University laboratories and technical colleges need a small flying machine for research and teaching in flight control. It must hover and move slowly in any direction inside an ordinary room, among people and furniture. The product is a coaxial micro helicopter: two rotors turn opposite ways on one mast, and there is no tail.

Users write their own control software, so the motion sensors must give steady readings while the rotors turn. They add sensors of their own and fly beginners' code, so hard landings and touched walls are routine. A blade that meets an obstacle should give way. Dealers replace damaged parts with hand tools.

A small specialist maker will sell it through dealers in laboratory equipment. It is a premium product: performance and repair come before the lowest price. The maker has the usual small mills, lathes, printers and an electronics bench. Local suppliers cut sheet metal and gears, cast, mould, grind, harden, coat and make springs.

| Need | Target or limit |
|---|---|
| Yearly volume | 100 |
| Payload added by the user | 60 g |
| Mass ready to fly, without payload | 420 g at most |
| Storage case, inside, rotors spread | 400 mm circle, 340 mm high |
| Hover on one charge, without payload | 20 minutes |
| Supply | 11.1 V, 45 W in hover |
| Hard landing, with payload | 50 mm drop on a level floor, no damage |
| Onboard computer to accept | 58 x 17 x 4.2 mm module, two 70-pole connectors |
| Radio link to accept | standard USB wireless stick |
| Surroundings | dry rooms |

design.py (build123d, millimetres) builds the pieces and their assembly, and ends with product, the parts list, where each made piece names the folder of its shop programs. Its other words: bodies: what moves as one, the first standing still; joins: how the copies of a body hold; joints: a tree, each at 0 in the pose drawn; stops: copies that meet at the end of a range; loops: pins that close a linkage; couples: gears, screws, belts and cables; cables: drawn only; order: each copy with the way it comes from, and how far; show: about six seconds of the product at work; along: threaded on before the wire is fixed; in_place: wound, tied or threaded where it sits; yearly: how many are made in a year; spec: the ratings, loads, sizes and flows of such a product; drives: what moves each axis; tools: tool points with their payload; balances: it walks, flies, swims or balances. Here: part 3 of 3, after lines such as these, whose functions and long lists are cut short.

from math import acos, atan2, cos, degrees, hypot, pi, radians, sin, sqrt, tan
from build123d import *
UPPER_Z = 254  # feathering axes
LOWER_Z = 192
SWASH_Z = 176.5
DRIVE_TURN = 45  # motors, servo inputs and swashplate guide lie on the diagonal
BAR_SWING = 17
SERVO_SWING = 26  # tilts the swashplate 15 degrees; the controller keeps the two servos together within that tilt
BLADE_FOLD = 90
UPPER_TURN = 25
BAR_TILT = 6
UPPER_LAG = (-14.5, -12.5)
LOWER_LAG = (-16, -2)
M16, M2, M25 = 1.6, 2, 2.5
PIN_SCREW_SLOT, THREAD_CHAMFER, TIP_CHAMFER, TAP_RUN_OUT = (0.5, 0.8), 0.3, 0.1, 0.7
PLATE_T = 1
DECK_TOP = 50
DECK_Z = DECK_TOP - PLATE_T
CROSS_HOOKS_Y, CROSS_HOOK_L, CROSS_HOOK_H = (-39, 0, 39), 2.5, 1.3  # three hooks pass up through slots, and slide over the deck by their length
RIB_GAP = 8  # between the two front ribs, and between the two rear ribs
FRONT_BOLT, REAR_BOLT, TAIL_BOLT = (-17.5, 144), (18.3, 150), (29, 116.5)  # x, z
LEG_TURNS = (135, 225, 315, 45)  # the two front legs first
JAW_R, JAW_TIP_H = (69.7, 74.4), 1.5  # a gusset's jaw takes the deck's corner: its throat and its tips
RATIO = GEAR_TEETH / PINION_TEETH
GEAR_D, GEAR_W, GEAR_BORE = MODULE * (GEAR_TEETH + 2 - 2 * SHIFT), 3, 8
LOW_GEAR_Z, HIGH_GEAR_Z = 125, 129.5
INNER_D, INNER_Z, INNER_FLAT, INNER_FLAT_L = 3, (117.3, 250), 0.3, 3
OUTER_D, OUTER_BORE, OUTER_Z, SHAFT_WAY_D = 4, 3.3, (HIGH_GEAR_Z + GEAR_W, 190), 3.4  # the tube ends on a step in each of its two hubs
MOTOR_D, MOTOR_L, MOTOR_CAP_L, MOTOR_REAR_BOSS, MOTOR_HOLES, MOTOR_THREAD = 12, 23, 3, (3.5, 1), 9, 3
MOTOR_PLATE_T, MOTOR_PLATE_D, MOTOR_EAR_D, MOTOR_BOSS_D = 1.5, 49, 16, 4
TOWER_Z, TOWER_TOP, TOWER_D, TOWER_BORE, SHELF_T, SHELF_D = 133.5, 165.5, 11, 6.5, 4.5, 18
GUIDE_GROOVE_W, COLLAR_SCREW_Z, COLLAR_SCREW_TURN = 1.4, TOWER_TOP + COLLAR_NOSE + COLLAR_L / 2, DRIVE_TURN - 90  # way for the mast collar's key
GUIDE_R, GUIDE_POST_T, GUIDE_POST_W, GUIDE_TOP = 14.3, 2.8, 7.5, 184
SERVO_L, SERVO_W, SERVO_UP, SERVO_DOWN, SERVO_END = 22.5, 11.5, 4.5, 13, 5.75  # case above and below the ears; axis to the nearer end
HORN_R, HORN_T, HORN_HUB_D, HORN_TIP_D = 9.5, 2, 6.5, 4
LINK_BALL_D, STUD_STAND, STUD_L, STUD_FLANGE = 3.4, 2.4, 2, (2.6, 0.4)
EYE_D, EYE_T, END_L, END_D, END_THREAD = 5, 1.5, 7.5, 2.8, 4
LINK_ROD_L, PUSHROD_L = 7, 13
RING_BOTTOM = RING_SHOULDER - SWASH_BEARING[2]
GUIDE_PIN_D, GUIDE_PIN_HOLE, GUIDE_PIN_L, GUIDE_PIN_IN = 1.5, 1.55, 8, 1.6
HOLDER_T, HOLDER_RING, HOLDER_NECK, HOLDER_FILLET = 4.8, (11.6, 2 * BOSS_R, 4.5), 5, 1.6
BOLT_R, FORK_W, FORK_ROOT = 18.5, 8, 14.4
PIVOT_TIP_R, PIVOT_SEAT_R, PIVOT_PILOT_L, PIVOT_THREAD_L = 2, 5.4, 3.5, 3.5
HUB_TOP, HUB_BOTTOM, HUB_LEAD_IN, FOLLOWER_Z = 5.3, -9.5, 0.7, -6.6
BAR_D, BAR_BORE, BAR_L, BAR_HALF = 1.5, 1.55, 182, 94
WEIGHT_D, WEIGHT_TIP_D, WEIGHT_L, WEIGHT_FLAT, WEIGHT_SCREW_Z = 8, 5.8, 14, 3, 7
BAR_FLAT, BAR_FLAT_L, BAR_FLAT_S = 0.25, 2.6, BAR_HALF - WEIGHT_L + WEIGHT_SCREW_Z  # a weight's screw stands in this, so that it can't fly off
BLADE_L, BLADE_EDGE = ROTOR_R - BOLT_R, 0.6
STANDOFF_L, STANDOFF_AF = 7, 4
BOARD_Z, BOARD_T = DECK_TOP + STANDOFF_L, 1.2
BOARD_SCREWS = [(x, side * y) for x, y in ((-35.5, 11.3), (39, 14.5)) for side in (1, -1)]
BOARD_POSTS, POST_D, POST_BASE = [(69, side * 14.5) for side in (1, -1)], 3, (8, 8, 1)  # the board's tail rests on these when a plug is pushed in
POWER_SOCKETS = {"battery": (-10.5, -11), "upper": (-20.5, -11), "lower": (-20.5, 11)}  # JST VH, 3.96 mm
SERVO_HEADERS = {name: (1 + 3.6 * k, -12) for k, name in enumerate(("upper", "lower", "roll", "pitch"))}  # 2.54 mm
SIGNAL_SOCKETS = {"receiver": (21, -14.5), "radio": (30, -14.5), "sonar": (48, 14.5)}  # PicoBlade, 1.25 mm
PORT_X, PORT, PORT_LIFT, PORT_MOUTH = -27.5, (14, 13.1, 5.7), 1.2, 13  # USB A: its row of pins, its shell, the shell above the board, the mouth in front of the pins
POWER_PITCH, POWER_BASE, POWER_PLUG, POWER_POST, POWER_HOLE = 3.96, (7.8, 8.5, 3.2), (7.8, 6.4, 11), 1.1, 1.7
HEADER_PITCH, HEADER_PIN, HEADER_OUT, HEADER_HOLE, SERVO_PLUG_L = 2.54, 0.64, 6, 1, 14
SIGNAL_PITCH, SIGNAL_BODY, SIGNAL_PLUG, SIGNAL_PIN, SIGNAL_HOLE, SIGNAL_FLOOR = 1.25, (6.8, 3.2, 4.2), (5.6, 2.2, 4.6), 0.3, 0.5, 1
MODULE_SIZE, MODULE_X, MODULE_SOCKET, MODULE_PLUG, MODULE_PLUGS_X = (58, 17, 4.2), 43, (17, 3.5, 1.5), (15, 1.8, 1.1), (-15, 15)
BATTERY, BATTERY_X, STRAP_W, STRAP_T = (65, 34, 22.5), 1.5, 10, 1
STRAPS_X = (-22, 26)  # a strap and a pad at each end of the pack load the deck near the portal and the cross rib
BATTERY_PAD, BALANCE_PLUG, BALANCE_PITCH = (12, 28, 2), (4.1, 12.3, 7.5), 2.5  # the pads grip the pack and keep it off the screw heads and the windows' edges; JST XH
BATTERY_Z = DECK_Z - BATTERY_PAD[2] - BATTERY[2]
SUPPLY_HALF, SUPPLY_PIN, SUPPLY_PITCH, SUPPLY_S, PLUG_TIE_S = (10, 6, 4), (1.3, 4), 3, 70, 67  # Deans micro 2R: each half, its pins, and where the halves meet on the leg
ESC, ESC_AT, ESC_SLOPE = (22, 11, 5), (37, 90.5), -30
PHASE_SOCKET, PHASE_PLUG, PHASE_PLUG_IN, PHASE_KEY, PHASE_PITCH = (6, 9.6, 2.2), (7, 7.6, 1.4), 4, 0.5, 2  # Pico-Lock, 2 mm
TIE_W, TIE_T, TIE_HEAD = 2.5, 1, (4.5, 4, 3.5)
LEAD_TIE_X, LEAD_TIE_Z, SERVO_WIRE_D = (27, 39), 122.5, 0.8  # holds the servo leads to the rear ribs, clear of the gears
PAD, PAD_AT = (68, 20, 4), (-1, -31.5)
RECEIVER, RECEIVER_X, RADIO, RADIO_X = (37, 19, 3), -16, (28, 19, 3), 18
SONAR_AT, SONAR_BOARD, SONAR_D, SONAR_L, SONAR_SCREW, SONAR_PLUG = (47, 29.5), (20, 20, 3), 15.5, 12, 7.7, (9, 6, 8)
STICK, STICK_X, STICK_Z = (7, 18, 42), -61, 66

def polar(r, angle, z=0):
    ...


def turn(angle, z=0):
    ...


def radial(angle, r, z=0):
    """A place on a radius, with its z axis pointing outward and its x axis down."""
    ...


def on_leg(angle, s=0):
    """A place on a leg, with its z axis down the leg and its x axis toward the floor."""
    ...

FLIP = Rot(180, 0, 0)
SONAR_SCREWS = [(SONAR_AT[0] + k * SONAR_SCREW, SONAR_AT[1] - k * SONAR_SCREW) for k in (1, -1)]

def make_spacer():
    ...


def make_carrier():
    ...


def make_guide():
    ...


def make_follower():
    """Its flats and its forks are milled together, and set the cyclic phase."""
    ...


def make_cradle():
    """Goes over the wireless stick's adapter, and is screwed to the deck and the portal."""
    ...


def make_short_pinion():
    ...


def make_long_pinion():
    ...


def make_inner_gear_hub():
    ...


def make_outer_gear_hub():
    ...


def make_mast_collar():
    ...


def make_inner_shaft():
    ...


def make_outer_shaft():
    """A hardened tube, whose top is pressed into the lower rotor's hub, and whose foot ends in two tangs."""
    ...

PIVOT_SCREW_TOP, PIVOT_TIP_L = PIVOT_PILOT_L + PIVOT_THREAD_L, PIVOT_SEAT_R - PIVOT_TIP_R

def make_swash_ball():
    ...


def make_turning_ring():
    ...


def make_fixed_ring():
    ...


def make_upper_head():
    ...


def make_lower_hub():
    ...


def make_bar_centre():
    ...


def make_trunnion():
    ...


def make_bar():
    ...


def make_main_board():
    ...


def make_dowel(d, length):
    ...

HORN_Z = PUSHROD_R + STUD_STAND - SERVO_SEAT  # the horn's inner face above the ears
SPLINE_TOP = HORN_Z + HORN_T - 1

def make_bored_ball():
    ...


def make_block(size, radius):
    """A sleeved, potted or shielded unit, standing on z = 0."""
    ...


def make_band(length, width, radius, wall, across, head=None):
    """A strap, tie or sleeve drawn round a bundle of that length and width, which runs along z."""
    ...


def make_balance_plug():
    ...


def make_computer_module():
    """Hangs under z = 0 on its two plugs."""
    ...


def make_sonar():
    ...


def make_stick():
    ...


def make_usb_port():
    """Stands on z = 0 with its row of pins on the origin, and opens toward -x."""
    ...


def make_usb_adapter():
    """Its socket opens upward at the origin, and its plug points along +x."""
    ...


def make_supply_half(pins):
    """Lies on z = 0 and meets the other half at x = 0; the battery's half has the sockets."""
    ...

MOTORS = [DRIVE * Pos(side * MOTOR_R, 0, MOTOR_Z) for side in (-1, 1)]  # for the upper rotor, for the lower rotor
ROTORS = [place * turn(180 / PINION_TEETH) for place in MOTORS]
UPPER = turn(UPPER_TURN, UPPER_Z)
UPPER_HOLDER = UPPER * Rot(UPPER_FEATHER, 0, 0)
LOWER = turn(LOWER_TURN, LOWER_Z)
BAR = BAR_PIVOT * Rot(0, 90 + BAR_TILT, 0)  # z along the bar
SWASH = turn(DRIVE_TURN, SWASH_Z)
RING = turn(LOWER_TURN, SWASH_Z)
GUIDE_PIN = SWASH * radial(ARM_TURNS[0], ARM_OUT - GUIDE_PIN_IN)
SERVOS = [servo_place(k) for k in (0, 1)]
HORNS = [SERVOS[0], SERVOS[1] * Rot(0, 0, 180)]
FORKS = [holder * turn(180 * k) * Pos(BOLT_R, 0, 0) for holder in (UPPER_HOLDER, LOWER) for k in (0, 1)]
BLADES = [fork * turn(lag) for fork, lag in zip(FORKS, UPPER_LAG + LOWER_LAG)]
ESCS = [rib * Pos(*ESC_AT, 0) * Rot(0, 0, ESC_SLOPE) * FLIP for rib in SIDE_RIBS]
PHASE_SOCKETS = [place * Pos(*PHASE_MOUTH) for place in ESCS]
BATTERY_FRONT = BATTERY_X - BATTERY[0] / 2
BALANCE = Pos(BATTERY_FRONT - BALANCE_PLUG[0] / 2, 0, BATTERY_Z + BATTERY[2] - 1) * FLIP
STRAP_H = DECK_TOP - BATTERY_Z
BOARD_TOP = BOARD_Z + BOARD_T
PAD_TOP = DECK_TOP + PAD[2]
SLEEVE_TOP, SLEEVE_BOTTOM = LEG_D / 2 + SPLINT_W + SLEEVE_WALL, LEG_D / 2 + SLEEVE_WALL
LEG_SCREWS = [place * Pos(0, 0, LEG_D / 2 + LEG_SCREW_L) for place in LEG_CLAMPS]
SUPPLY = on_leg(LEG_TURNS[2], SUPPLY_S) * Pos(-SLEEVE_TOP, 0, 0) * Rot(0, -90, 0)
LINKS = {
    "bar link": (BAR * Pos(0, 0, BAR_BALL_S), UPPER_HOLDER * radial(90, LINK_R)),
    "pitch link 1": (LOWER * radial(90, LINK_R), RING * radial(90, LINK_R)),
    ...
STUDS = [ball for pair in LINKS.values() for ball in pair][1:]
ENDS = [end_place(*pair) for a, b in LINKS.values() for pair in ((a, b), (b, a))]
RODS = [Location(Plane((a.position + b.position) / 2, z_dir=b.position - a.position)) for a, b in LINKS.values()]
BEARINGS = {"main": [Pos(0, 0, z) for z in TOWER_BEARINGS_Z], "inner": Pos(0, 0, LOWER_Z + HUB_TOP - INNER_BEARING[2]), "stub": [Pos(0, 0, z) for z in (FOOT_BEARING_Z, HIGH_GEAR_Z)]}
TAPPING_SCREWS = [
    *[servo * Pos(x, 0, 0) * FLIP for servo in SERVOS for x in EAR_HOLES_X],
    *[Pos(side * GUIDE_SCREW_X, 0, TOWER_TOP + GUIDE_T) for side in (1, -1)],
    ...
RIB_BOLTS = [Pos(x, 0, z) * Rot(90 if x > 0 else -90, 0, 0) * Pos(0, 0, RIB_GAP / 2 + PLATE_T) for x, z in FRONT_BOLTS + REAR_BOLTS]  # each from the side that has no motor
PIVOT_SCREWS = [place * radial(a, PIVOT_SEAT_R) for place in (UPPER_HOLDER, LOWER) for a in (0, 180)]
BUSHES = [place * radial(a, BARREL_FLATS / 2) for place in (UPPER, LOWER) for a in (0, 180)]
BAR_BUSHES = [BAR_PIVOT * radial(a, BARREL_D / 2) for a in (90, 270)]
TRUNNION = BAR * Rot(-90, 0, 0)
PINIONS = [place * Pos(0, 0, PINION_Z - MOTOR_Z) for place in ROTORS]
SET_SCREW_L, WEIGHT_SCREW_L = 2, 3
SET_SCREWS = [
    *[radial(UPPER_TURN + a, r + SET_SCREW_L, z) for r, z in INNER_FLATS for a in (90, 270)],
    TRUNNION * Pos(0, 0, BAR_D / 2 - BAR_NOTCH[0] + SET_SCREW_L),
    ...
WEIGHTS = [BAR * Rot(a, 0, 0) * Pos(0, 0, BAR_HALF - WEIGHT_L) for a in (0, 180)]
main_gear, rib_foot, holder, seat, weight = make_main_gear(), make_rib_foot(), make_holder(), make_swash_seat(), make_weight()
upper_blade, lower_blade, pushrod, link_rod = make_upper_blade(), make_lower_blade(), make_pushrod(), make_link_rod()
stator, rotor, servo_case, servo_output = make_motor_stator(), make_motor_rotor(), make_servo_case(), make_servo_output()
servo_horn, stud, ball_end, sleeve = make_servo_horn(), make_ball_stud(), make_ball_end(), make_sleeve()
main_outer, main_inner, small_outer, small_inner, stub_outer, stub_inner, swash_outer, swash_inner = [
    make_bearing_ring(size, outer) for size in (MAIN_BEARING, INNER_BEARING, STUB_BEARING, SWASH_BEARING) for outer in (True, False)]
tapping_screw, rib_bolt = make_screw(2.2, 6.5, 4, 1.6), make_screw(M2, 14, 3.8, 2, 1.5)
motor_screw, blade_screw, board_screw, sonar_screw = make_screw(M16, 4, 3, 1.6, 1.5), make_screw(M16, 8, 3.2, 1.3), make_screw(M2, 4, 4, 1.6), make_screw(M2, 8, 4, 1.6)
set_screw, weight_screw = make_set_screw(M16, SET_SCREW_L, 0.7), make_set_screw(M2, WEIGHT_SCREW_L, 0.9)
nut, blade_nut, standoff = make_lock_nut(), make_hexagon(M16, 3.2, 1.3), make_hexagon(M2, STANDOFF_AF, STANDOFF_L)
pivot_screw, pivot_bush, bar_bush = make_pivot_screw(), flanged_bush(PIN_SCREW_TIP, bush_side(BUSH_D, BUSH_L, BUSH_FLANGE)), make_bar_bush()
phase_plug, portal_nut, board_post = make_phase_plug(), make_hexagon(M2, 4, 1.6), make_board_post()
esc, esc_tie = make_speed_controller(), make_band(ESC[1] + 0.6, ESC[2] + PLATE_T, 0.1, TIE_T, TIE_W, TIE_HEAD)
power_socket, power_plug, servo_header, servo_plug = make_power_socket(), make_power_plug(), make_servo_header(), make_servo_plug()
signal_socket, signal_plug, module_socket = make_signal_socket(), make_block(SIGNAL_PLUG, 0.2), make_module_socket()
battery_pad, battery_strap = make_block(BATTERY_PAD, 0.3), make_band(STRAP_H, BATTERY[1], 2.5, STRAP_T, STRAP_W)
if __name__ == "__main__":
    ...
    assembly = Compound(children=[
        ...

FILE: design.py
        Location() * make_carrier(),  # Carrier-1
        Location() * make_guide(),  # Swash guide-1
        Pos(TAIL_BOLT[0], RIB_GAP / 2, TAIL_BOLT[1]) * Rot(90, 0, 0) * make_spacer(),  # Tail spacer-1
        *[place * tapping_screw for place in TAPPING_SCREWS],  # Tapping screw
        *[place * rib_bolt for place in RIB_BOLTS],  # Rib bolt
        *[place * Pos(0, 0, -RIB_GAP - 2 * PLATE_T) * FLIP * nut for place in RIB_BOLTS],  # Nut
        *[place * stator for place in MOTORS],  # Motor stator
        *[place * rotor for place in ROTORS],  # Motor rotor
        *[place * Pos(0, side * MOTOR_HOLES / 2, MOTOR_PLATE_T) * motor_screw for place in MOTORS for side in (1, -1)],  # Motor screw
        PINIONS[0] * make_short_pinion(),  # Short pinion-1
        PINIONS[1] * make_long_pinion(),  # Long pinion-1
        *[turn(DRIVE_TURN, z) * main_gear for z in (LOW_GEAR_Z, HIGH_GEAR_Z)],  # Main gear
        turn(UPPER_TURN + 90, LOW_GEAR_Z) * FLIP * make_inner_gear_hub(),  # Inner gear hub-1
        Pos(0, 0, HIGH_GEAR_Z + GEAR_W) * make_outer_gear_hub(),  # Outer gear hub-1
        turn(UPPER_TURN, INNER_Z[0]) * make_inner_shaft(),  # Inner shaft-1
        Pos(0, 0, OUTER_Z[0]) * make_outer_shaft(),  # Outer shaft-1
        turn(COLLAR_SCREW_TURN, TOWER_TOP) * make_mast_collar(),  # Mast collar-1
        *[place * main_outer for place in BEARINGS["main"]],  # Main bearing outer
        *[place * main_inner for place in BEARINGS["main"]],  # Main bearing inner
        BEARINGS["inner"] * small_outer,  # Small bearing outer-1
        BEARINGS["inner"] * small_inner,  # Small bearing inner-1
        *[place * stub_outer for place in BEARINGS["stub"]],  # Stub bearing outer
        *[place * stub_inner for place in BEARINGS["stub"]],  # Stub bearing inner
        *[place * set_screw for place in SET_SCREWS],  # Set screw
        *[place * servo_case for place in SERVOS],  # Servo case
        *[place * servo_output for place in HORNS],  # Servo output
        *[place * servo_horn for place in HORNS],  # Servo horn
        *[place * Pos(0, 0, HORN_Z + HORN_T) * board_screw for place in HORNS],  # Horn screw
        RING * make_swash_ball(),  # Swash ball-1
        *[RING * way * seat for way in (FLIP, Location())],  # Swash seat
        RING * make_turning_ring(),  # Turning ring-1
        SWASH * Pos(0, 0, RING_BOTTOM) * swash_outer,  # Swash bearing outer-1
        SWASH * Pos(0, 0, RING_BOTTOM) * swash_inner,  # Swash bearing inner-1
        SWASH * make_fixed_ring(),  # Fixed ring-1
        GUIDE_PIN * make_dowel(GUIDE_PIN_D, GUIDE_PIN_L),  # Guide pin-1
        LOWER * make_lower_hub(),  # Lower hub-1
        LOWER * Pos(0, 0, FOLLOWER_Z) * make_follower(),  # Follower-1
        UPPER * make_upper_head(),  # Upper head-1
        *[place * holder for place in (UPPER_HOLDER, LOWER)],  # Blade holder
        *[place * pivot_bush for place in BUSHES],  # Pivot bush
        *[place * pivot_screw for place in PIVOT_SCREWS],  # Pivot screw
        *[place * upper_blade for place in BLADES[:2]],  # Upper blade
        *[place * lower_blade for place in BLADES[2:]],  # Lower blade
        *[place * Pos(0, 0, HOLDER_T / 2) * blade_screw for place in FORKS],  # Blade screw
        *[place * Pos(0, 0, -HOLDER_T / 2) * FLIP * blade_nut for place in FORKS],  # Blade nut
        BAR * make_bar_centre(),  # Bar centre-1
        BAR * make_bar(),  # Stabilizer bar-1
        TRUNNION * make_trunnion(),  # Bar pin-1
        *[place * bar_bush for place in BAR_BUSHES],  # Bar bush
        *[place * weight for place in WEIGHTS],  # Bar weight
        *[place * radial(0, BAR_D / 2 - BAR_FLAT + WEIGHT_SCREW_L, WEIGHT_SCREW_Z) * weight_screw for place in WEIGHTS],  # Weight screw
        LINKS["bar link"][0] * make_bored_ball(),  # Bar ball-1
        ENDS[0] * ball_end,  # Bar ball end-1
        *[place * stud for place in STUDS],  # Ball stud
        *[place * ball_end for place in ENDS[1:]],  # Ball end
        *[place * link_rod for place in RODS[:3]],  # Link rod
        *[place * pushrod for place in RODS[3:]],  # Pushrod
        Pos(0, 0, BOARD_Z) * make_main_board(),  # Main board-1
        *[Pos(*at, DECK_TOP) * standoff for at in BOARD_SCREWS],  # Standoff
        *[Pos(*at, DECK_TOP) * board_post for at in BOARD_POSTS],  # Board post
        *[Pos(*at, z) * way * board_screw for z, way in ((DECK_Z, FLIP), (BOARD_TOP, Location())) for at in BOARD_SCREWS],  # Board screw
        *[Pos(MODULE_X + x, 0, BOARD_Z - MODULE_SOCKET[2]) * module_socket for x in MODULE_PLUGS_X],  # Module socket
        Pos(MODULE_X, 0, BOARD_Z - MODULE_SOCKET[2]) * make_computer_module(),  # Computer module-1
        *[Pos(*at, BOARD_TOP) * power_socket for at in POWER_SOCKETS.values()],  # Power socket
        *[Pos(*at, BOARD_TOP + POWER_BASE[2]) * power_plug for at in POWER_SOCKETS.values()],  # Power plug
        *[Pos(*at, BOARD_TOP) * servo_header for at in SERVO_HEADERS.values()],  # Servo header
        *[Pos(*at, BOARD_TOP + HEADER_PITCH) * servo_plug for at in SERVO_HEADERS.values()],  # Servo plug
        *[Pos(*at, BOARD_TOP) * signal_socket for at in SIGNAL_SOCKETS.values()],  # Signal socket
        *[Pos(*at, BOARD_TOP + SIGNAL_FLOOR) * signal_plug for at in SIGNAL_SOCKETS.values()],  # Signal plug
        *[place * esc for place in ESCS],  # Speed controller
        *[place * Pos(PHASE_PLUG_IN, 0, 0) * phase_plug for place in PHASE_SOCKETS],  # Phase plug
        *[place * Pos(0, 0, (ESC[2] - PLATE_T) / 2) * Rot(90, 0, 0) * Rot(0, -90, 0) * Rot(0, 0, 180) * esc_tie for place in ESCS],  # Controller tie
        Pos(BATTERY_X, 0, BATTERY_Z) * make_block(BATTERY, 2.5),  # Battery-1
        BALANCE * make_balance_plug(),  # Balance plug-1
        *[Pos(x, 0, BATTERY_Z + BATTERY[2]) * battery_pad for x in STRAPS_X],  # Battery pad
        *[Pos(x, 0, DECK_TOP - STRAP_H / 2) * Rot(0, 90, 0) * battery_strap for x in STRAPS_X],  # Battery strap
        SUPPLY * make_supply_half(True),  # Supply plug-1
        SUPPLY * make_supply_half(False),  # Battery socket-1

        on_leg(LEG_TURNS[2], PLUG_TIE_S) * Pos((SLEEVE_BOTTOM - SLEEVE_TOP - SUPPLY_HALF[2]) / 2, 0, 0) * make_band(SUPPLY_HALF[2] + SLEEVE_TOP + SLEEVE_BOTTOM, SUPPLY_HALF[1], 0.6, TIE_T, TIE_W, TIE_HEAD),  # Plug tie-1
        Pos(sum(LEAD_TIE_X) / 2, 0, LEAD_TIE_Z) * make_band(LEAD_TIE_X[1] - LEAD_TIE_X[0], RIB_GAP + 2 * (PLATE_T + SERVO_WIRE_D), SERVO_WIRE_D, TIE_T, TIE_W, TIE_HEAD),  # Lead tie-1
        Pos(*PAD_AT, DECK_TOP) * make_block(PAD, 0.3),  # Radio pad-1
        Pos(RECEIVER_X, PAD_AT[1], PAD_TOP) * make_block(RECEIVER, 0.5),  # Receiver-1
        Pos(RADIO_X, PAD_AT[1], PAD_TOP) * make_block(RADIO, 0.5),  # Serial radio-1
        Pos(*SONAR_AT, DECK_TOP) * make_sonar(),  # Sonar-1
        Pos(*SONAR_AT, DECK_TOP + SONAR_BOARD[2]) * make_block(SONAR_PLUG, 0.6),  # Sonar plug-1
        *[Pos(*at, DECK_TOP + SONAR_BOARD[2]) * sonar_screw for at in SONAR_SCREWS],  # Sonar screw
        *[Pos(*at, DECK_Z) * FLIP * nut for at in SONAR_SCREWS],  # Nut
        Location() * make_cradle(),  # Stick cradle-1
        Pos(PORT_X, 0, BOARD_TOP) * make_usb_port(),  # USB port-1
        Pos(STICK_X, 0, STICK_Z - 0.2) * make_usb_adapter(),  # USB adapter-1
        Pos(STICK_X, 0, STICK_Z) * make_stick(),  # Wireless stick-1
    ])


# ================================================================ product
CARBON, SLATE, BLACK, BLUE = "#30322f plastic", "#30322f anodised", "#17181a plastic", "#24509e anodised"
ALUMINIUM, SHEET, HARD_STEEL = "aluminium 6061-T6", "aluminium 7075-T6", "stainless steel 420"
BALL_LINK, BAR_BALL_LINK = "ball link M1.6 with 3.4 mm ball stud", "ball link M1.6 with 3.4 mm ball, bore 1.6"
PACK = "lithium polymer flight pack 3S, 11.1 V, 1600 mAh, 20 C, with 4-pole JST XH balance lead"
MOTOR = "brushless inrunner motor 12 x 23, 2700 KV, 11.1 V, 40 W, shaft 2 with a flat"
SERVO = "hobby servo micro 8 g, plastic gears, 0.12 N m, 5 V"
X, Y, Z = Vector(1, 0, 0), Vector(0, 1, 0), Vector(0, 0, 1)


def copies(name, *numbers):
    return [f"{name}-{n}" for n in numbers]


def axis_of(place):
    return Plane(place).z_dir


def made(folder, material, finish, **more):
    return {"folder": folder, "material": material, "finish": finish, **more}


def bought(name, material, finish, grams, **more):
    return {"bought": name, "material": material, "finish": finish, "grams": grams, **more}


def thread(d, start, end, male=False):
    return {"male": male, "d": d, "pitch": {M16: 0.35, M2: 0.4, M25: 0.45}[d], "from": list(start), "to": list(end)}


def hinge(name, on, moves, at, axis, **more):
    return {"name": name, "type": "hinge", "on": on, "moves": moves, "at": at, "axis": axis, **more}


def ball(name, on, place, swing):
    return {"name": f"{name} ball", "type": "ball", "on": on, "moves": name, "at": place.position, "axis": axis_of(place), "range": [-swing, swing]}


def put(what, way=None, travel=20):
    what = [what] if isinstance(what, str) else what
    return {"put": what, "from": way, "travel": travel} if way else {"put": what}


def group(name, *steps):
    return {"group": name, "steps": list(steps)}


def bearing(size, number):
    return [f"{size} bearing outer-{number}", f"{size} bearing inner-{number}"]


def each(name, places, travel, *numbers):
    """Those copies one by one, each along its own axis."""
    return [put(f"{name}-{n}", axis_of(places[n - 1]), travel) for n in numbers]


def tapping(*numbers):
    return each("Tapping screw", TAPPING_SCREWS, 8, *numbers)


def set_screws(*numbers):
    return each("Set screw", SET_SCREWS, 5, *numbers)


def link_group(name, rod, *ends):
    """A rod with a ball end screwed on each end."""
    way = axis_of(RODS[list(LINKS).index(name)])
    return group(name, put(rod), *[put(end, way * side, 6) for end, side in zip(ends, (-1, 1))])


def end_unit(number):
    return [f"Ball end-{number}", f"Ball stud-{number}"]


def leads(d, colours, across, start, *points, poles=None):
    """Wires side by side, through points; start and the last point are the ways in which they leave and arrive. They fan out to poles that lie so far apart."""
    *points, end = [Vector(p) for p in points]
    ways = [way.normalized() for way in (Vector(start), *[(c - b).normalized() + (b - a).normalized() for a, b, c in zip(points, points[1:], points[2:])], end)]
    across = Vector(across)
    steps = [(across - way * across.dot(way)).normalized() * across.length for way in ways]
    steps[-1] = poles or steps[-1]
    return [{"d": d, "finish": f"{colour} plastic", "through": [["frame", p + step * (k - (len(colours) - 1) / 2), way] for p, step, way in zip(points, steps, ways)]}
            for k, colour in enumerate(colours)]


def plug_top(kind, name):
    sockets, height = {"power": (POWER_SOCKETS, POWER_BASE[2] + POWER_PLUG[2]), "servo": (SERVO_HEADERS, HEADER_PITCH + SERVO_PLUG_L),
                       "signal": (SIGNAL_SOCKETS, SIGNAL_FLOOR + SIGNAL_PLUG[2])}[kind]
    return Vector(*sockets[name], BOARD_TOP + height)


def point(place, x, y, z):
    return (place * Pos(x, y, z)).position


LAG_NAMES = ("upper lag 1", "upper lag 2", "lower lag 1", "lower lag 2")
BLADE_COPIES = copies("Upper blade", 1, 2) + copies("Lower blade", 1, 2)
POWER_COLOURS, PHASE_COLOURS = ("#c0281e", "#17181a"), ("#c0281e", "#17181a", "#d9b23a")
BALANCE_COLOURS = ("#c0281e", "#d9b23a", "#24509e", "#17181a")
SERVO_COLOURS, SIGNAL_COLOURS = ("#5a3424", "#c0281e", "#e08a3c"), ("#17181a",) * 4
ESC_DOWN = Plane(ESCS[0]).x_dir  # down the first controller's length
ESC_LOW, PHASE_END = point(ESCS[0], ESC[0] / 2, 0, ESC[2] / 2), point(PHASE_SOCKETS[0], PHASE_PLUG_IN - PHASE_PLUG[0], 0, 0)
ESC_ACROSS = Plane(ESCS[0]).y_dir
LEG_DOWN = axis_of(on_leg(LEG_TURNS[2]))
PLUG_LOW, PLUG_HIGH = (point(SUPPLY, side * SUPPLY_HALF[0], 0, SUPPLY_HALF[2] / 2) for side in (1, -1))
MOTOR_FOOT = point(MOTORS[0], 0, 0, -MOTOR_L) + Vector(2, -2, 0)
SERVO_FOOT = point(SERVOS[0], 0, 0, 2 - SERVO_DOWN) + polar(SERVO_W / 2, -DRIVE_TURN)


def opposite(*points):
    """The same points on the other side of the mast."""
    return [Vector(p).rotate(Axis.Z, 180) for p in points]


def mirrored(*points):
    return [Vector(x, -y, z) for x, y, z in points]


PHASE_WAY = [-Z, MOTOR_FOOT, (-13, -21, 89.5), (-2, -17, 87), (4, -12.5, 91.5), (4.2, -16.5, 98.5), PHASE_END, ESC_DOWN]
BALANCE_END = point(BALANCE, 0, 0, BALANCE_PLUG[2])
ESC_POWER_WAY = [ESC_DOWN, ESC_LOW + ESC_ACROSS * 2, (4.5, -53.5, 74), (2.5, -46, 66), (-5, -35, 70), (-12, -25, 78), (-18.5, -15.5, 80)]
ESC_SIGNAL_WAY = [ESC_DOWN, ESC_LOW - ESC_ACROSS * 2.5, (8, -53, 82), (10, -47, 76), (7, -33, 78)]
TIED = (LEAD_TIE_X[1] - 4, -(RIB_GAP + SERVO_WIRE_D) / 2 - PLATE_T)
SERVO_WAY = [polar(1, -DRIVE_TURN, -0.4), SERVO_FOOT, (23.5, -12, 148.5), (31, -7.5, 144), *[(*TIED, LEAD_TIE_Z + dz) for dz in (13.5, 10.5, -9.5, -12.5)], (31, -7.5, 102), (24, -9, 95)]
CABLES = [
    *leads(1.8, POWER_COLOURS, (2.2, 1.6, 0), X, (BATTERY_X + BATTERY[0] / 2, -9, 36), (44, -17, 36), (46.5, -33, 35.5), (55, -43, 34.5), (63, -50.5, 40), (64, -53, 48), (58, -52, 54), (49.5, -48, 55.5), PLUG_LOW, -LEG_DOWN),
    *leads(1.8, POWER_COLOURS, (2.2, 1.6, 0), -LEG_DOWN, PLUG_HIGH, (23, -26, 82), (11, -24, 86), (-1, -19, 86), (-8.5, -13, 80.5), plug_top("power", "battery"), -Z),
    *leads(0.8, BALANCE_COLOURS, (0, BALANCE_PITCH, 0), -X, (BATTERY_FRONT, 0, BATTERY_Z + 2.5), (BATTERY_FRONT - 3, 0, BATTERY_Z + 4.5), BALANCE_END, Z),
    *leads(1.4, POWER_COLOURS, (2.4, 0, 0), *ESC_POWER_WAY, plug_top("power", "upper"), -Z),
    *leads(1.4, POWER_COLOURS, (2.4, 0, 0), *opposite(*ESC_POWER_WAY[:4]), (-8, 36, 69), (-14, 26, 77), (-19, 15.5, 79.5), plug_top("power", "lower"), -Z),
    *leads(1, PHASE_COLOURS, (1, 0.6, 0), *PHASE_WAY, poles=Plane(ESCS[0]).y_dir * PHASE_PITCH),
    *leads(1, PHASE_COLOURS, (-1, -0.6, 0), *opposite(*PHASE_WAY), poles=Plane(ESCS[1]).y_dir * PHASE_PITCH),
    *leads(SERVO_WIRE_D, SERVO_COLOURS, (0.8, 0.4, 0), *ESC_SIGNAL_WAY, (3, -19, 81), plug_top("servo", "upper"), -Z, poles=Y * HEADER_PITCH),
    *leads(SERVO_WIRE_D, SERVO_COLOURS, (0.8, 0.4, 0), *opposite(*ESC_SIGNAL_WAY), (0, 12, 81), (4, -6, 82), plug_top("servo", "lower"), -Z, poles=Y * HEADER_PITCH),
    *leads(SERVO_WIRE_D, SERVO_COLOURS, (0.9, 0, 0), *SERVO_WAY, (16, -8.5, 88), (9.5, -11, 81), plug_top("servo", "roll"), -Z, poles=Y * HEADER_PITCH),
    *leads(SERVO_WIRE_D, SERVO_COLOURS, (0.9, 0, 0), *mirrored(*SERVO_WAY), (18, 3, 89), (13, -8, 82), plug_top("servo", "pitch"), -Z, poles=Y * HEADER_PITCH),
    *leads(0.6, SIGNAL_COLOURS, (0.7, 0, 0), Z, (RECEIVER_X + 15, -26, PAD_TOP + RECEIVER[2]), (5, -25, 67), (16, -19, 69), plug_top("signal", "receiver"), -Z, poles=X * SIGNAL_PITCH),
    *leads(0.6, SIGNAL_COLOURS, (0.7, 0, 0), Z, (RADIO_X + 11, -28, PAD_TOP + RADIO[2]), (29.5, -21, 71), plug_top("signal", "radio"), -Z, poles=X * SIGNAL_PITCH),
    *leads(0.6, SIGNAL_COLOURS, (0.7, 0, 0), Z, (*SONAR_AT, DECK_TOP + SONAR_BOARD[2] + SONAR_PLUG[2]), (45, 22, 75), plug_top("signal", "sonar"), -Z, poles=X * SIGNAL_PITCH),
]

product = {
    "name": "Coaxial micro helicopter",
    "yearly": 100,
    "pieces": {
        "Deck": made("deck", SHEET, SLATE),
        "Side rib": made("side_rib", SHEET, SLATE),
        "Front rib": made("front_rib", SHEET, SLATE),
        "Rear rib": made("rear_rib", SHEET, SLATE),
        "Portal": made("portal", SHEET, SLATE),
        "Gusset": made("gusset", SHEET, SLATE),
        "Cross rib": made("cross_rib", SHEET, SLATE),
        "Motor plate": made("motor_plate", ALUMINIUM, "black anodised"),
        "Front foot": made("foot", "PA6", "#62b52e plastic"),
        "Rear foot": made("foot", "PA6", BLACK),
        "Leg hub": made("leg_hub", "PA12", BLACK),
        "Carrier": made("carrier", "PA12", BLACK),
        "Swash guide": made("guide", "PA12", BLACK),
        "Follower": made("follower", "PA12", BLACK),
        "Rib foot": made("rib_foot", "PA12", BLACK),
        "Stick cradle": made("cradle", "PA12", BLACK),
        "Tail spacer": made("spacer", "acetal (POM)", BLACK),
        "Short pinion": made("short_pinion", "brass C360", "brass"),
        "Long pinion": made("long_pinion", "brass C360", "brass"),
        "Main gear": made("main_gear", "acetal (POM)", "#26282b plastic"),
        "Inner gear hub": made("inner_gear_hub", ALUMINIUM, "aluminium"),
        "Outer gear hub": made("outer_gear_hub", ALUMINIUM, "aluminium"),
        "Inner shaft": made("inner_shaft", HARD_STEEL, "stainless steel"),
        "Outer shaft": made("outer_shaft", HARD_STEEL, "stainless steel"),
        "Pivot screw": made("pivot_screw", HARD_STEEL, "stainless steel", threads=[thread(M25, (0, 0, PIVOT_PILOT_L), (0, 0, PIVOT_SCREW_TOP), True)]),
        "Mast collar": made("mast_collar", ALUMINIUM, BLUE),
        "Swash ball": made("swash_ball", "acetal (POM)", BLACK),
        "Swash seat": made("swash_seat", "brass C360", "brass"),
        "Turning ring": made("turning_ring", ALUMINIUM, BLUE),
        "Fixed ring": made("fixed_ring", ALUMINIUM, BLUE),
        "Lower hub": made("lower_hub", ALUMINIUM, BLUE),
        "Upper head": made("upper_head", ALUMINIUM, BLUE),
        "Blade holder": made("holder", ALUMINIUM, "aluminium", threads=[thread(M25, polar(PIVOT_SEAT_R + PIVOT_PILOT_L - TAP_RUN_OUT, a), polar(FORK_ROOT, a)) for a in (0, 180)]),
        "Upper blade": made("upper_blade", "PA6", "#3d4044 plastic"),
        "Lower blade": made("lower_blade", "PA6", "#3d4044 plastic"),
        "Bar centre": made("bar_centre", ALUMINIUM, "black anodised"),
        "Bar pin": made("bar_pin", "stainless steel 303", "stainless steel"),
        "Bar bush": made("bar_bush", "phosphor bronze", "bronze"),
        "Stabilizer bar": made("bar", "stainless spring steel 301", "stainless steel"),
        "Bar weight": made("weight", "brass C360", "brass"),
        "Link rod": made("link_rod", "stainless steel 304", "stainless steel", threads=[thread(M16, (0, 0, -LINK_ROD_L / 2), (0, 0, LINK_ROD_L / 2), True)]),
        "Pushrod": made("pushrod", "stainless steel 304", "stainless steel", threads=[thread(M16, (0, 0, -PUSHROD_L / 2), (0, 0, PUSHROD_L / 2), True)]),
        "Main board": made("main_board", "FR4", "green"),
        "Tapping screw": {"bought": "TAPPING 2.2x6.5", "finish": "blackened steel"},
        "Rib bolt": {"bought": "ISO4762 M2x14", "finish": "blackened steel"},
        "Nut": {"bought": "ISO10511 M2"},
        "Motor screw": {"bought": "ISO4762 M1.6x4", "finish": "blackened steel"},
        "Set screw": {"bought": "ISO4026 M1.6x2"},
        "Weight screw": {"bought": "ISO4026 M2x3"},
        "Leg screw": {"bought": "ISO4026 M2x4"},
        "Blade screw": {"bought": "ISO7045 M1.6x8"},
        "Blade nut": {"bought": "ISO4032 M1.6"},
        "Horn screw": {"bought": "ISO7045 M2x4"},
        "Board screw": {"bought": "ISO7045 M2x4"},
        "Sonar screw": {"bought": "ISO7045 M2x8"},
        "Portal screw": {"bought": "ISO7045 M2x4"},
        "Portal nut": {"bought": "ISO4032 M2"},
        "Guide pin": {"bought": "ISO2338 1.5x8"},
        "Leg": bought("pultruded carbon rod 2 x 146", "carbon fibre", CARBON, 0.7),
        "Standoff": bought("hexagon standoff M2 x 7, female-female, 4 across flats, aluminium", "aluminium", "aluminium", 0.2, threads=[thread(M2, (0, 0, 0), (0, 0, STANDOFF_L))]),
        "Board post": bought("self-adhesive circuit board support post, 7 high, nylon", "PA66", BLACK, 0.12),
        "Main bearing outer": bought("ball bearing MR84ZZ 4 x 8 x 3", "bearing steel", "steel", 0.4),
        "Main bearing inner": bought("ball bearing MR84ZZ 4 x 8 x 3", "bearing steel", "steel", 0.16),
        "Small bearing outer": bought("ball bearing MR63ZZ 3 x 6 x 2.5", "bearing steel", "steel", 0.18),
        "Small bearing inner": bought("ball bearing MR63ZZ 3 x 6 x 2.5", "bearing steel", "steel", 0.1),
        "Stub bearing outer": bought("ball bearing 682XZZ 2.5 x 6 x 2.6", "bearing steel", "steel", 0.25),
        "Stub bearing inner": bought("ball bearing 682XZZ 2.5 x 6 x 2.6", "bearing steel", "steel", 0.1),
        "Pivot bush": bought("flanged sintered bush 1.5 x 3 x 2.5, flange 4 x 1, oil-soaked", "sintered bronze", "bronze", 0.13),
        "Swash bearing outer": bought("ball bearing MR128 8 x 12 x 2.5", "bearing steel", "steel", 0.45),
        "Swash bearing inner": bought("ball bearing MR128 8 x 12 x 2.5", "bearing steel", "steel", 0.25),
        "Motor stator": bought(MOTOR, "steel and copper", "aluminium", 10, threads=[thread(M16, (0, side * MOTOR_HOLES / 2, 0), (0, side * MOTOR_HOLES / 2, -MOTOR_THREAD)) for side in (1, -1)]),
        "Motor rotor": bought(MOTOR, "steel", "steel", 2.8),
        "Servo case": bought(SERVO, "ABS", BLACK, 7.4),
        "Servo output": bought(SERVO, "acetal", BLACK, 0.2, threads=[thread(M2, (0, 0, SPLINE_TOP), (0, 0, SPLINE_TOP - 4))]),
        "Servo horn": bought("single-arm horn for a 4 mm micro spline, tapped M1.6", "aluminium", "black anodised", 0.45, threads=[thread(M16, (0, HORN_R, HORN_Z), (0, HORN_R, HORN_Z + HORN_T))]),
        "Ball stud": bought(BALL_LINK, "stainless steel", "steel", 0.18, threads=[thread(M16, (0, 0, -STUD_STAND), (0, 0, -STUD_STAND - STUD_L), True)]),
        "Ball end": bought(BALL_LINK, "acetal", BLACK, 0.06, threads=[thread(M16, (END_L, 0, 0), (END_L - END_THREAD, 0, 0))]),
        "Bar ball": bought(BAR_BALL_LINK, "brass", "blackened steel", 0.12),
        "Bar ball end": bought(BAR_BALL_LINK, "acetal", BLACK, 0.06, threads=[thread(M16, (END_L, 0, 0), (END_L - END_THREAD, 0, 0))]),
        "Shrink sleeve": bought("heat-shrink sleeve 4.8 mm, adhesive lined", "polyolefin", BLACK, 0.04, flexible=True),
        "Controller tie": bought("cable tie 2.5 x 100, nylon, 80 N", "PA66", BLACK, 0.2, flexible=True),
        "Plug tie": bought("cable tie 2.5 x 100, nylon, 80 N", "PA66", BLACK, 0.15, flexible=True),
        "Lead tie": bought("cable tie 2.5 x 100, nylon, 80 N", "PA66", BLACK, 0.2, flexible=True),
        "Battery strap": bought("hook-and-loop strap 10 x 150 with a self-adhesive patch", "nylon fabric", "black fabric", 0.75, flexible=True),
        "Battery": bought(PACK, "lithium polymer", "#2b2d33 plastic", 114),
        "Balance plug": bought(PACK, "PA66", "white plastic", 0.4),
        "Battery pad": bought("self-adhesive non-slip foam pad 28 x 12 x 2", "foam", "black foam", 0.12),
        "Supply plug": bought("Deans micro 2R plug, 2-pole, keyed, 10 A", "PA66", "#c2454a plastic", 0.45),
        "Battery socket": bought("Deans micro 2R socket, 2-pole, keyed, 10 A", "PA66", "#c2454a plastic", 0.45),
        "Speed controller": bought("brushless speed controller 6 A, 11.1 V, without BEC, with soft low-voltage cut-off and a 3-pole Pico-Lock motor header on its board, sleeved", "FR4", "#565a70 plastic", 4.65),
        "Phase plug": bought("Pico-Lock plug, 3-pole, 2 mm pitch, keyed, 6.5 A", "PA66", BLACK, 0.12),
        "Computer module": bought("computer-on-module 58 x 17, 600 MHz, 3.3 V 1 W", "FR4", "green plastic", 6),
        "Module socket": bought("board-to-board connector, 70-pole, 0.4 mm pitch", "LCP", BLACK, 0.1),
        "Power socket": bought("JST VH header, 2-pole, 10 A", "PA66", "white plastic", 0.45),
        "Power plug": bought("JST VH plug, 2-pole, 10 A", "PA66", "#b53a35 plastic", 0.55),
        "Servo header": bought("pin header 1x3, 2.54 mm pitch, straight", "PBT", BLACK, 0.18),
        "Servo plug": bought("servo plug, 3-pole, 2.54 mm pitch", "PBT", BLACK, 0.35),
        "Signal socket": bought("PicoBlade header, 4-pole, 1.25 mm pitch", "PA66", "#e6e0c8 plastic", 0.08),
        "Signal plug": bought("PicoBlade plug, 4-pole, 1.25 mm pitch", "PA66", "white plastic", 0.06),
        "Radio pad": bought("double-sided adhesive foam pad 68 x 20 x 4", "foam", "black foam", 0.5),
        "Receiver": bought("radio control receiver 2.4 GHz, 3.3 V 0.1 W, shielded", "FR4", "#aeb3a2 paint", 3.5),
        "Serial radio": bought("serial radio module 2.4 GHz, 3.3 V 0.2 W, shielded", "FR4", "#9da69c paint", 3),
        "Sonar": bought("ultrasonic range sensor 42 kHz, 6 m, 3.3 V 0.01 W", "FR4", BLACK, 4.3),
        "Sonar plug": bought("JST PH header with its plug, 4-pole, 2 mm pitch", "PA66", "white plastic", 0.3),
        "USB port": bought("USB A socket for a board, right angle", "steel", "steel", 1.8),
        "USB adapter": bought("USB A right-angle adapter, plug to socket, upward", "PVC", BLACK, 5),
        "Wireless stick": bought("USB wireless LAN stick 802.11n, 5 V 1 W", "ABS", "#1d1e20 plastic", 6),
    },
    "bodies": {
        "frame": ["Deck-1"],
        "upper shaft": ["Inner shaft-1", "Main gear-1", "Inner gear hub-1", "Upper head-1", "Small bearing inner-1", *copies("Stub bearing inner", 1, 2),
                        *copies("Set screw", 1, 2, 3, 4), *copies("Pivot bush", 1, 2), *copies("Bar bush", 1, 2)],
        "lower shaft": ["Outer shaft-1", "Main gear-2", "Outer gear hub-1", "Mast collar-1", "Lower hub-1", "Follower-1", "Swash ball-1",
                        "Small bearing outer-1", "Stub bearing outer-2", *copies("Main bearing inner", 1, 2), *copies("Set screw", 6, 9, 10), *copies("Pivot bush", 3, 4)],
        "upper pinion": ["Motor rotor-1", "Short pinion-1", "Set screw-7"],
        "lower pinion": ["Motor rotor-2", "Long pinion-1", "Set screw-8"],
        "bar": ["Stabilizer bar-1", "Bar centre-1", "Bar pin-1", "Set screw-5", "Bar ball-1", *copies("Bar weight", 1, 2), *copies("Weight screw", 1, 2)],
        "upper holder": ["Blade holder-1", "Ball stud-1", *copies("Pivot screw", 1, 2), *copies("Blade screw", 1, 2), *copies("Blade nut", 1, 2)],
        "lower holder": ["Blade holder-2", *copies("Ball stud", 2, 4), *copies("Pivot screw", 3, 4), *copies("Blade screw", 3, 4), *copies("Blade nut", 3, 4)],
        **{copy[:-2].lower() + " " + copy[-1]: [copy] for copy in BLADE_COPIES},
        "turning ring": ["Turning ring-1", "Swash bearing inner-1", *copies("Swash seat", 1, 2), *copies("Ball stud", 3, 5)],
        "fixed ring": ["Fixed ring-1", "Swash bearing outer-1", "Guide pin-1", *copies("Ball stud", 7, 9)],
        "roll horn": ["Servo output-1", "Servo horn-1", "Horn screw-1", "Ball stud-6"],
        "pitch horn": ["Servo output-2", "Servo horn-2", "Horn screw-2", "Ball stud-8"],
        "bar link": ["Link rod-1", "Bar ball end-1", "Ball end-1"],
        "pitch link 1": ["Link rod-2", *copies("Ball end", 2, 3)],
        "pitch link 2": ["Link rod-3", *copies("Ball end", 4, 5)],
        "roll pushrod": ["Pushrod-1", *copies("Ball end", 6, 7)],
        "pitch pushrod": ["Pushrod-2", *copies("Ball end", 8, 9)],
    },
    "joins": [
        *[[piece, "Deck-1", "glue"] for piece in ["Portal-1", "Cross rib-1", "Radio pad-1", *copies("Battery pad", 1, 2), *copies("Board post", 1, 2), *copies("Gusset", 1, 2, 3, 4)]],
        *[[rib, "Portal-1", "glue"] for rib in copies("Front rib", 1, 2)],
        *[[f"Leg-{k + 1}", foot, "glue"] for k, foot in enumerate(copies("Front foot", 1, 2) + copies("Rear foot", 1, 2))],
        *[[f"Shrink sleeve-{k + 1}", f"{piece}-{k // 2 + 1}", "glue"] for k in range(8) for piece in ("Leg", "Gusset")],
        ["Main gear-1", "Inner gear hub-1", "press"], ["Main gear-2", "Outer gear hub-1", "press"], ["Outer shaft-1", "Lower hub-1", "press"],
        *[[f"Main bearing outer-{k}", "Carrier-1", "glue"] for k in (1, 2)],
        ["Stub bearing outer-1", "Leg hub-1", "glue"], ["Stub bearing outer-2", "Outer gear hub-1", "glue"], ["Small bearing outer-1", "Lower hub-1", "glue"],
        ["Swash bearing outer-1", "Fixed ring-1", "glue"], ["Swash bearing inner-1", "Turning ring-1", "glue"],
        *[[f"Swash seat-{k}", "Turning ring-1", "press"] for k in (1, 2)],
        ["Guide pin-1", "Fixed ring-1", "glue"], ["Follower-1", "Lower hub-1", "glue"],
        *[[f"Pivot bush-{k + 1}", ("Upper head-1", "Lower hub-1")[k // 2], "press"] for k in range(4)],
        *[[f"Bar bush-{k}", "Upper head-1", "press"] for k in (1, 2)],
        ["Bar ball-1", "Stabilizer bar-1", "glue"],
        *[[f"{socket}-{k + 1}", "Main board-1", "solder"] for socket, places in (("Power socket", POWER_SOCKETS), ("Servo header", SERVO_HEADERS), ("Signal socket", SIGNAL_SOCKETS)) for k in range(len(places))],
        *[[f"{plug}-{k + 1}", f"{socket}-{k + 1}", "press"] for plug, socket, count in (("Power plug", "Power socket", 3), ("Servo plug", "Servo header", 4), ("Signal plug", "Signal socket", 3)) for k in range(count)],
        *[join for socket in copies("Module socket", 1, 2) for join in ([socket, "Main board-1", "solder"], ["Computer module-1", socket, "press"])],
        *[[f"Phase plug-{k}", f"Speed controller-{k}", "press"] for k in (1, 2)],
        *[[f"Controller tie-{k}", f"{piece}-{k}", "tie"] for k in (1, 2) for piece in ("Speed controller", "Side rib")],
        *[join for strap in copies("Battery strap", 1, 2) for join in ([strap, "Battery-1", "tie"], [strap, "Deck-1", "glue"])],
        ["Plug tie-1", "Supply plug-1", "tie"], ["Plug tie-1", "Shrink sleeve-5", "tie"],
        ["Battery socket-1", "Supply plug-1", "press"], *[["Lead tie-1", rib, "tie"] for rib in copies("Rear rib", 1, 2)],
        ["Receiver-1", "Radio pad-1", "glue"], ["Serial radio-1", "Radio pad-1", "glue"],
        ["Sonar plug-1", "Sonar-1", "solder"],
        ["USB port-1", "Main board-1", "solder"], ["USB adapter-1", "USB port-1", "press"], ["Wireless stick-1", "USB adapter-1", "press"],
    ],
    "joints": [
        hinge("upper rotor", "frame", "upper shaft", (0, 0, UPPER_Z), Z),
        hinge("lower rotor", "frame", "lower shaft", (0, 0, LOWER_Z), Z),
        *[hinge(f"{name} motor", "frame", f"{name} pinion", motor.position, Z) for name, motor in zip(("upper", "lower"), MOTORS)],
        *[hinge(f"{name} servo", "frame", f"{name} horn", servo.position, axis_of(servo), range=[-SERVO_SWING, SERVO_SWING]) for name, servo in zip(("roll", "pitch"), SERVOS)],
        hinge("stabilizer", "upper shaft", "bar", BAR.position, Plane(BAR).y_dir, range=[-BAR_SWING - BAR_TILT, BAR_SWING - BAR_TILT]),
        hinge("upper feathering", "upper shaft", "upper holder", UPPER.position, Plane(UPPER).x_dir),
        hinge("lower feathering", "lower shaft", "lower holder", LOWER.position, Plane(LOWER).x_dir),
        {"name": "swashplate", "type": "ball", "on": "lower shaft", "moves": "turning ring", "at": SWASH.position, "axis": Z, "range": [-15, 15]},  # its ball also slides on the shaft, where the pitch links hold it
        hinge("swash bearing", "turning ring", "fixed ring", SWASH.position, Z),
        ball("bar link", "bar", LINKS["bar link"][0], 25),
        hinge("pitch link 1 ball", "lower holder", "pitch link 1", LINKS["pitch link 1"][0].position, Plane(LOWER).x_dir),
        ball("pitch link 2", "lower holder", LINKS["pitch link 2"][0], 25),
        *[ball(f"{name} pushrod", f"{name} horn", LINKS[f"{name} pushrod"][0], 25) for name in ("roll", "pitch")],
        *[hinge(name, name[:5] + " holder", copy[:-2].lower() + " " + copy[-1], fork.position, axis_of(fork), range=[-BLADE_FOLD - lag, BLADE_FOLD - lag],
                holds_by="load") for name, copy, fork, lag in zip(LAG_NAMES, BLADE_COPIES, FORKS, UPPER_LAG + LOWER_LAG)],
    ],
    "stops": [
        *[{"joint": "stabilizer", "at": side * BAR_SWING - BAR_TILT, "between": ["Bar centre-1", "Upper head-1"]} for side in (1, -1)],
        *[{"joint": name, "at": side * BLADE_FOLD - lag, "between": [copy, f"Blade holder-{k // 2 + 1}"]}
          for k, (name, copy, lag) in enumerate(zip(LAG_NAMES, BLADE_COPIES, UPPER_LAG + LOWER_LAG)) for side in (1, -1)],
    ],
    "loops": [
        *[{"between": [link, body], "type": "ball", "at": LINKS[link][1].position, "axis": axis_of(LINKS[link][1])}
          for link, body in zip(LINKS, ("upper holder", "turning ring", "turning ring", "fixed ring", "fixed ring"))],
        {"between": ["frame", "fixed ring"], "type": "slot", "at": polar(GUIDE_R + GUIDE_POST_T / 2, DRIVE_TURN, SWASH_Z), "axis": axis_of(GUIDE_PIN), "along": Z},
    ],
    "couples": [{"follows": f"{name} motor", "drive": f"{name} rotor", "ratio": -RATIO, "between": [f"{size} pinion-1", f"Main gear-{k}"]}
                for k, name, size in ((1, "upper", "Short"), (2, "lower", "Long"))],
    "drives": [
        *[{"joint": f"{name} rotor", "by": [f"Motor stator-{k}", f"Motor rotor-{k}"], "rated": 0.075, "peak": 0.11, "speed": 18000} for k, name in ((1, "upper"), (2, "lower"))],
        *[{"joint": f"{name} servo", "by": [f"Servo case-{k}", f"Servo output-{k}"], "rated": 0.04, "peak": 0.12, "speed": 600} for k, name in ((1, "roll"), (2, "pitch"))],
    ],
    "tools": [{"on": "Deck-1", "at": [0, 0, DECK_TOP], "payload_kg": 0.06}],
    "balances": True,
    # Battery 11.1 V, 4.9 A in hover and 8 A at most: by the red plug to the main board. Unplugging it isolates the craft; it is charged off board by its balance lead.
    # Nothing cuts it off in flight: the sensor controller reads its voltage and lands the craft at 10.2 V, and below 9.6 V the speed controllers throttle back.
    # 11.1 V, 3.5 A each at most: two speed controllers, each with a power pair, a three-wire signal lead, and its own keyed header for the plug on its motor's three phase wires.
    # 5 V, 2 A, from the board's first converter behind the 3 A fuse: roll and pitch servos by their three-wire leads, and the wireless stick by the USB port.
    # 3.3 V, 0.8 A, from the second converter behind that fuse: both controllers, the inertial sensors, the computer module, and receiver, serial radio and sonar by their four-wire leads.
    # 1.8 V, 0.1 A: the computer module's signal levels. The transmitter's kill switch stops both motors through the receiver.
    "cables": CABLES,
    "order": [
        group("upper gear", put("Outer gear hub-1"), put("Main gear-2", -Z), put(bearing("Stub", 2), -Z)),
        group("swashplate", put("Turning ring-1"), put("Swash seat-1", Z), put("Swash ball-1", Z), put("Swash seat-2", Z), put(bearing("Swash", 1), -Z), put("Fixed ring-1", -Z),
              put("Guide pin-1", axis_of(GUIDE_PIN), 5)),
        link_group("pitch link 1", "Link rod-2", end_unit(2), end_unit(3)),
        link_group("pitch link 2", "Link rod-3", end_unit(4), end_unit(5)),
        group("lower head", put("Lower hub-1"), put("Outer shaft-1", -Z), *each("Pivot bush", BUSHES, 5, 3, 4), put(bearing("Small", 1), Z),
              put("Blade holder-2", Z), *each("Pivot screw", PIVOT_SCREWS, 24, 3, 4), put("Follower-1", -Z, 60), put("@swashplate", -Z, 55),
              *[put(f"@pitch link {k}", axis_of(STUDS[2 * k]), 10) for k in (1, 2)]),
        *[step for k, name in enumerate(("roll", "pitch")) for step in (
            link_group(f"{name} pushrod", f"Pushrod-{k + 1}", end_unit(6 + 2 * k), end_unit(7 + 2 * k)),
            group(f"{name} linkage", put(f"@{name} pushrod"), put(f"Servo horn-{k + 1}", axis_of(SERVOS[k]), 6)))],
        link_group("bar link", "Link rod-1", ["Bar ball end-1", "Bar ball-1"], end_unit(1)),
        group("upper head", put("Upper head-1"), *each("Pivot bush", BUSHES, 5, 1, 2), *each("Bar bush", BAR_BUSHES, 5, 1, 2),
              put("Blade holder-1", -Z), *each("Pivot screw", PIVOT_SCREWS, 24, 1, 2), put("Bar centre-1", -axis_of(BAR)), put("Bar pin-1", axis_of(TRUNNION), 10),
              put("@bar link", axis_of(STUDS[0]), 10), put("Stabilizer bar-1", -axis_of(BAR), 110), *set_screws(5),
              *[step for k, place in enumerate(WEIGHTS) for step in (put(f"Bar weight-{k + 1}", axis_of(place)), put(f"Weight screw-{k + 1}", Plane(place).x_dir, 5))],
              put("Inner shaft-1", -Z), *set_screws(3, 4)),
        group("lower gear", put("Inner gear hub-1"), put("Main gear-1", Z)),
        group("motor mount", put("Leg hub-1"), put(bearing("Stub", 1), Z), put("Motor plate-1", Z), *tapping(7, 8),
              *[put([f"Motor stator-{k}", f"Motor rotor-{k}"], -Z) for k in (1, 2)], put(copies("Motor screw", 1, 2, 3, 4), Z),
              put(["Short pinion-1", "Long pinion-1"], Z), *set_screws(7, 8)),
        group("drive unit", put("Carrier-1"), put(bearing("Main", 1), -Z), put(bearing("Main", 2), Z),
              *[put([f"Servo case-{k + 1}", f"Servo output-{k + 1}"], -Plane(HORNS[k]).y_dir) for k in (0, 1)], *tapping(1, 2, 3, 4),
              put("Swash guide-1", Z), *tapping(5, 6), put("Mast collar-1", Z), put("@lower head", Z, 60),
              put("@upper gear", -Z), *set_screws(9, 10, 6),
              *[step for k, name in enumerate(("roll", "pitch")) for step in (put(f"@{name} linkage", axis_of(SERVOS[k]), 12), put(f"Horn screw-{k + 1}", axis_of(SERVOS[k]), 6))],
              put("@upper head", Z, 90), put("@lower gear", -Z), *set_screws(1, 2), put("@motor mount", -Z, 25),
              put(copies("Front rib", 1, 2), -X, 35), put(copies("Rear rib", 1, 2), X, 35), put("Tail spacer-1", X),
              *[step for numbers, way in (((1, 2, 3), Y), ((4, 5, 6, 7), -Y)) for step in (put(copies("Rib bolt", *numbers), way, 15), put(copies("Nut", *numbers), -way, 5))],
              {"put": ["Lead tie-1"], "in_place": "tied"}),
        group("board", put("Main board-1"), put(copies("Power socket", 1, 2, 3) + copies("Servo header", 1, 2, 3, 4) + copies("Signal socket", 1, 2, 3) + ["USB port-1"], Z),
              put(copies("Module socket", 1, 2), -Z), put("Computer module-1", -Z)),
        group("portal", put("Portal-1"), put(copies("Portal screw", 1, 2), -X, 6), put(copies("Portal nut", 1, 2), X, 5)),
        put("Deck-1"), {"put": ["Cross rib-1"], "path": [-Y * CROSS_HOOK_L, -Z * 8]},
        put(copies("Standoff", 1, 2, 3, 4) + copies("Board post", 1, 2), Z), put(copies("Board screw", 1, 2, 3, 4), -Z, 6), put("@board", Z), put(copies("Board screw", 5, 6, 7, 8), Z, 6),
        put("Sonar-1", Z), put(copies("Sonar screw", 1, 2), Z, 10), put(copies("Nut", 8, 9), -Z, 5), put("Sonar plug-1", Z),
        put("Radio pad-1", Z), put(["Receiver-1", "Serial radio-1"], Z), put("@portal", Z, 50),
        put("USB adapter-1", -X), put("Stick cradle-1", Z), *tapping(21, 22, 17, 18), put(copies("Rib foot", 1, 2), Z), *tapping(19, 20),
        *[{"put": [f"Gusset-{k + 1}"], "path": [polar(JAW_R[0] - JAW_R[1], a), polar(-8, a, 14)]} for k, a in enumerate(LEG_TURNS)],
        *[put(f"Shrink sleeve-{2 * k + 1}", -axis_of(on_leg(a)), 10) for k, a in enumerate(LEG_TURNS)],  # hung on the splints while wide; the legs pass through them
        put("@drive unit", Z, 60), put("Side rib-1", -Y, 30), put("Side rib-2", Y, 30), *tapping(*range(9, 17), 23, 24),
        *[put(f"Speed controller-{k + 1}", axis_of(ESCS[k]), 8) for k in (0, 1)], {"put": copies("Controller tie", 1, 2), "in_place": "tied"},
        *[put(f"Phase plug-{k + 1}", -Plane(ESCS[k]).x_dir, PHASE_PLUG_IN + 1) for k in (0, 1)],
        put(copies("Power plug", 2, 3) + copies("Servo plug", 1, 2, 3, 4) + copies("Signal plug", 1, 2, 3), Z, 10),
        *[put(f"Leg-{k + 1}", axis_of(on_leg(a)), 100) for k, a in enumerate(LEG_TURNS)],
        *each("Leg screw", LEG_SCREWS, 5, 1, 2, 3, 4),
        *[put(f"Shrink sleeve-{2 * k + 2}", axis_of(on_leg(a)), 65) for k, a in enumerate(LEG_TURNS)],  # then all eight are shrunk
        *[put(foot, axis_of(on_leg(a)), 10) for foot, a in zip(copies("Front foot", 1, 2) + copies("Rear foot", 1, 2), LEG_TURNS)],
        put("Wireless stick-1", Z, 15), put(copies("Battery pad", 1, 2), -Z), put(["Battery-1", "Balance plug-1"], -Z), {"put": copies("Battery strap", 1, 2), "in_place": "wound"},
        put("Supply plug-1", axis_of(SUPPLY), 10), {"put": ["Plug tie-1"], "in_place": "tied"}, put("Power plug-1", Z, 10),
        {"put": ["Battery socket-1"], "path": [LEG_DOWN * (SUPPLY_PIN[1] + 0.2), axis_of(SUPPLY) * 10]},

        *[step for k, (copy, blade_at) in enumerate(zip(BLADE_COPIES, BLADES)) for step in (
            put(copy, Plane(blade_at).x_dir, 12), put(f"Blade screw-{k + 1}", axis_of(blade_at), 10), put(f"Blade nut-{k + 1}", -axis_of(blade_at), 5))],
    ],
    "show": [
        {"move": {"upper rotor": turned, "lower rotor": -turned, "roll servo": roll, "pitch servo": pitch, "stabilizer": tilt}, "seconds": seconds, "steady": 180 < turned < 1440}
        for turned, roll, pitch, tilt, seconds in ((180, 0, 0, -6, 1), (540, 22, 0, -14, 1.4), (900, -15, 15, 6, 1.4), (1260, 0, -22, -6, 1.4), (1440, 0, 0, 0, 1))
    ],
    "spec": {
        "grams": 385,
        "volts": 11.1, "watts": 45, "run_hours": 0.33,
        "loads": [  # at full throttle
            *[{"joint": f"{name} rotor", "newton_metres": 0.09} for name in ("upper", "lower")],
            *[{"on": BLADE_COPIES[k], "newtons": 31, "way": Plane(BLADES[k]).x_dir + Z * 0.05, "at": point(BLADES[k], BLADE_L / 2, 0, 0)} for k in (0, 2)],
            {"on": "Bar weight-1", "newtons": 43, "way": axis_of(BAR), "at": point(BAR, 0, 0, BAR_FLAT_S)},
        ],
    },
}
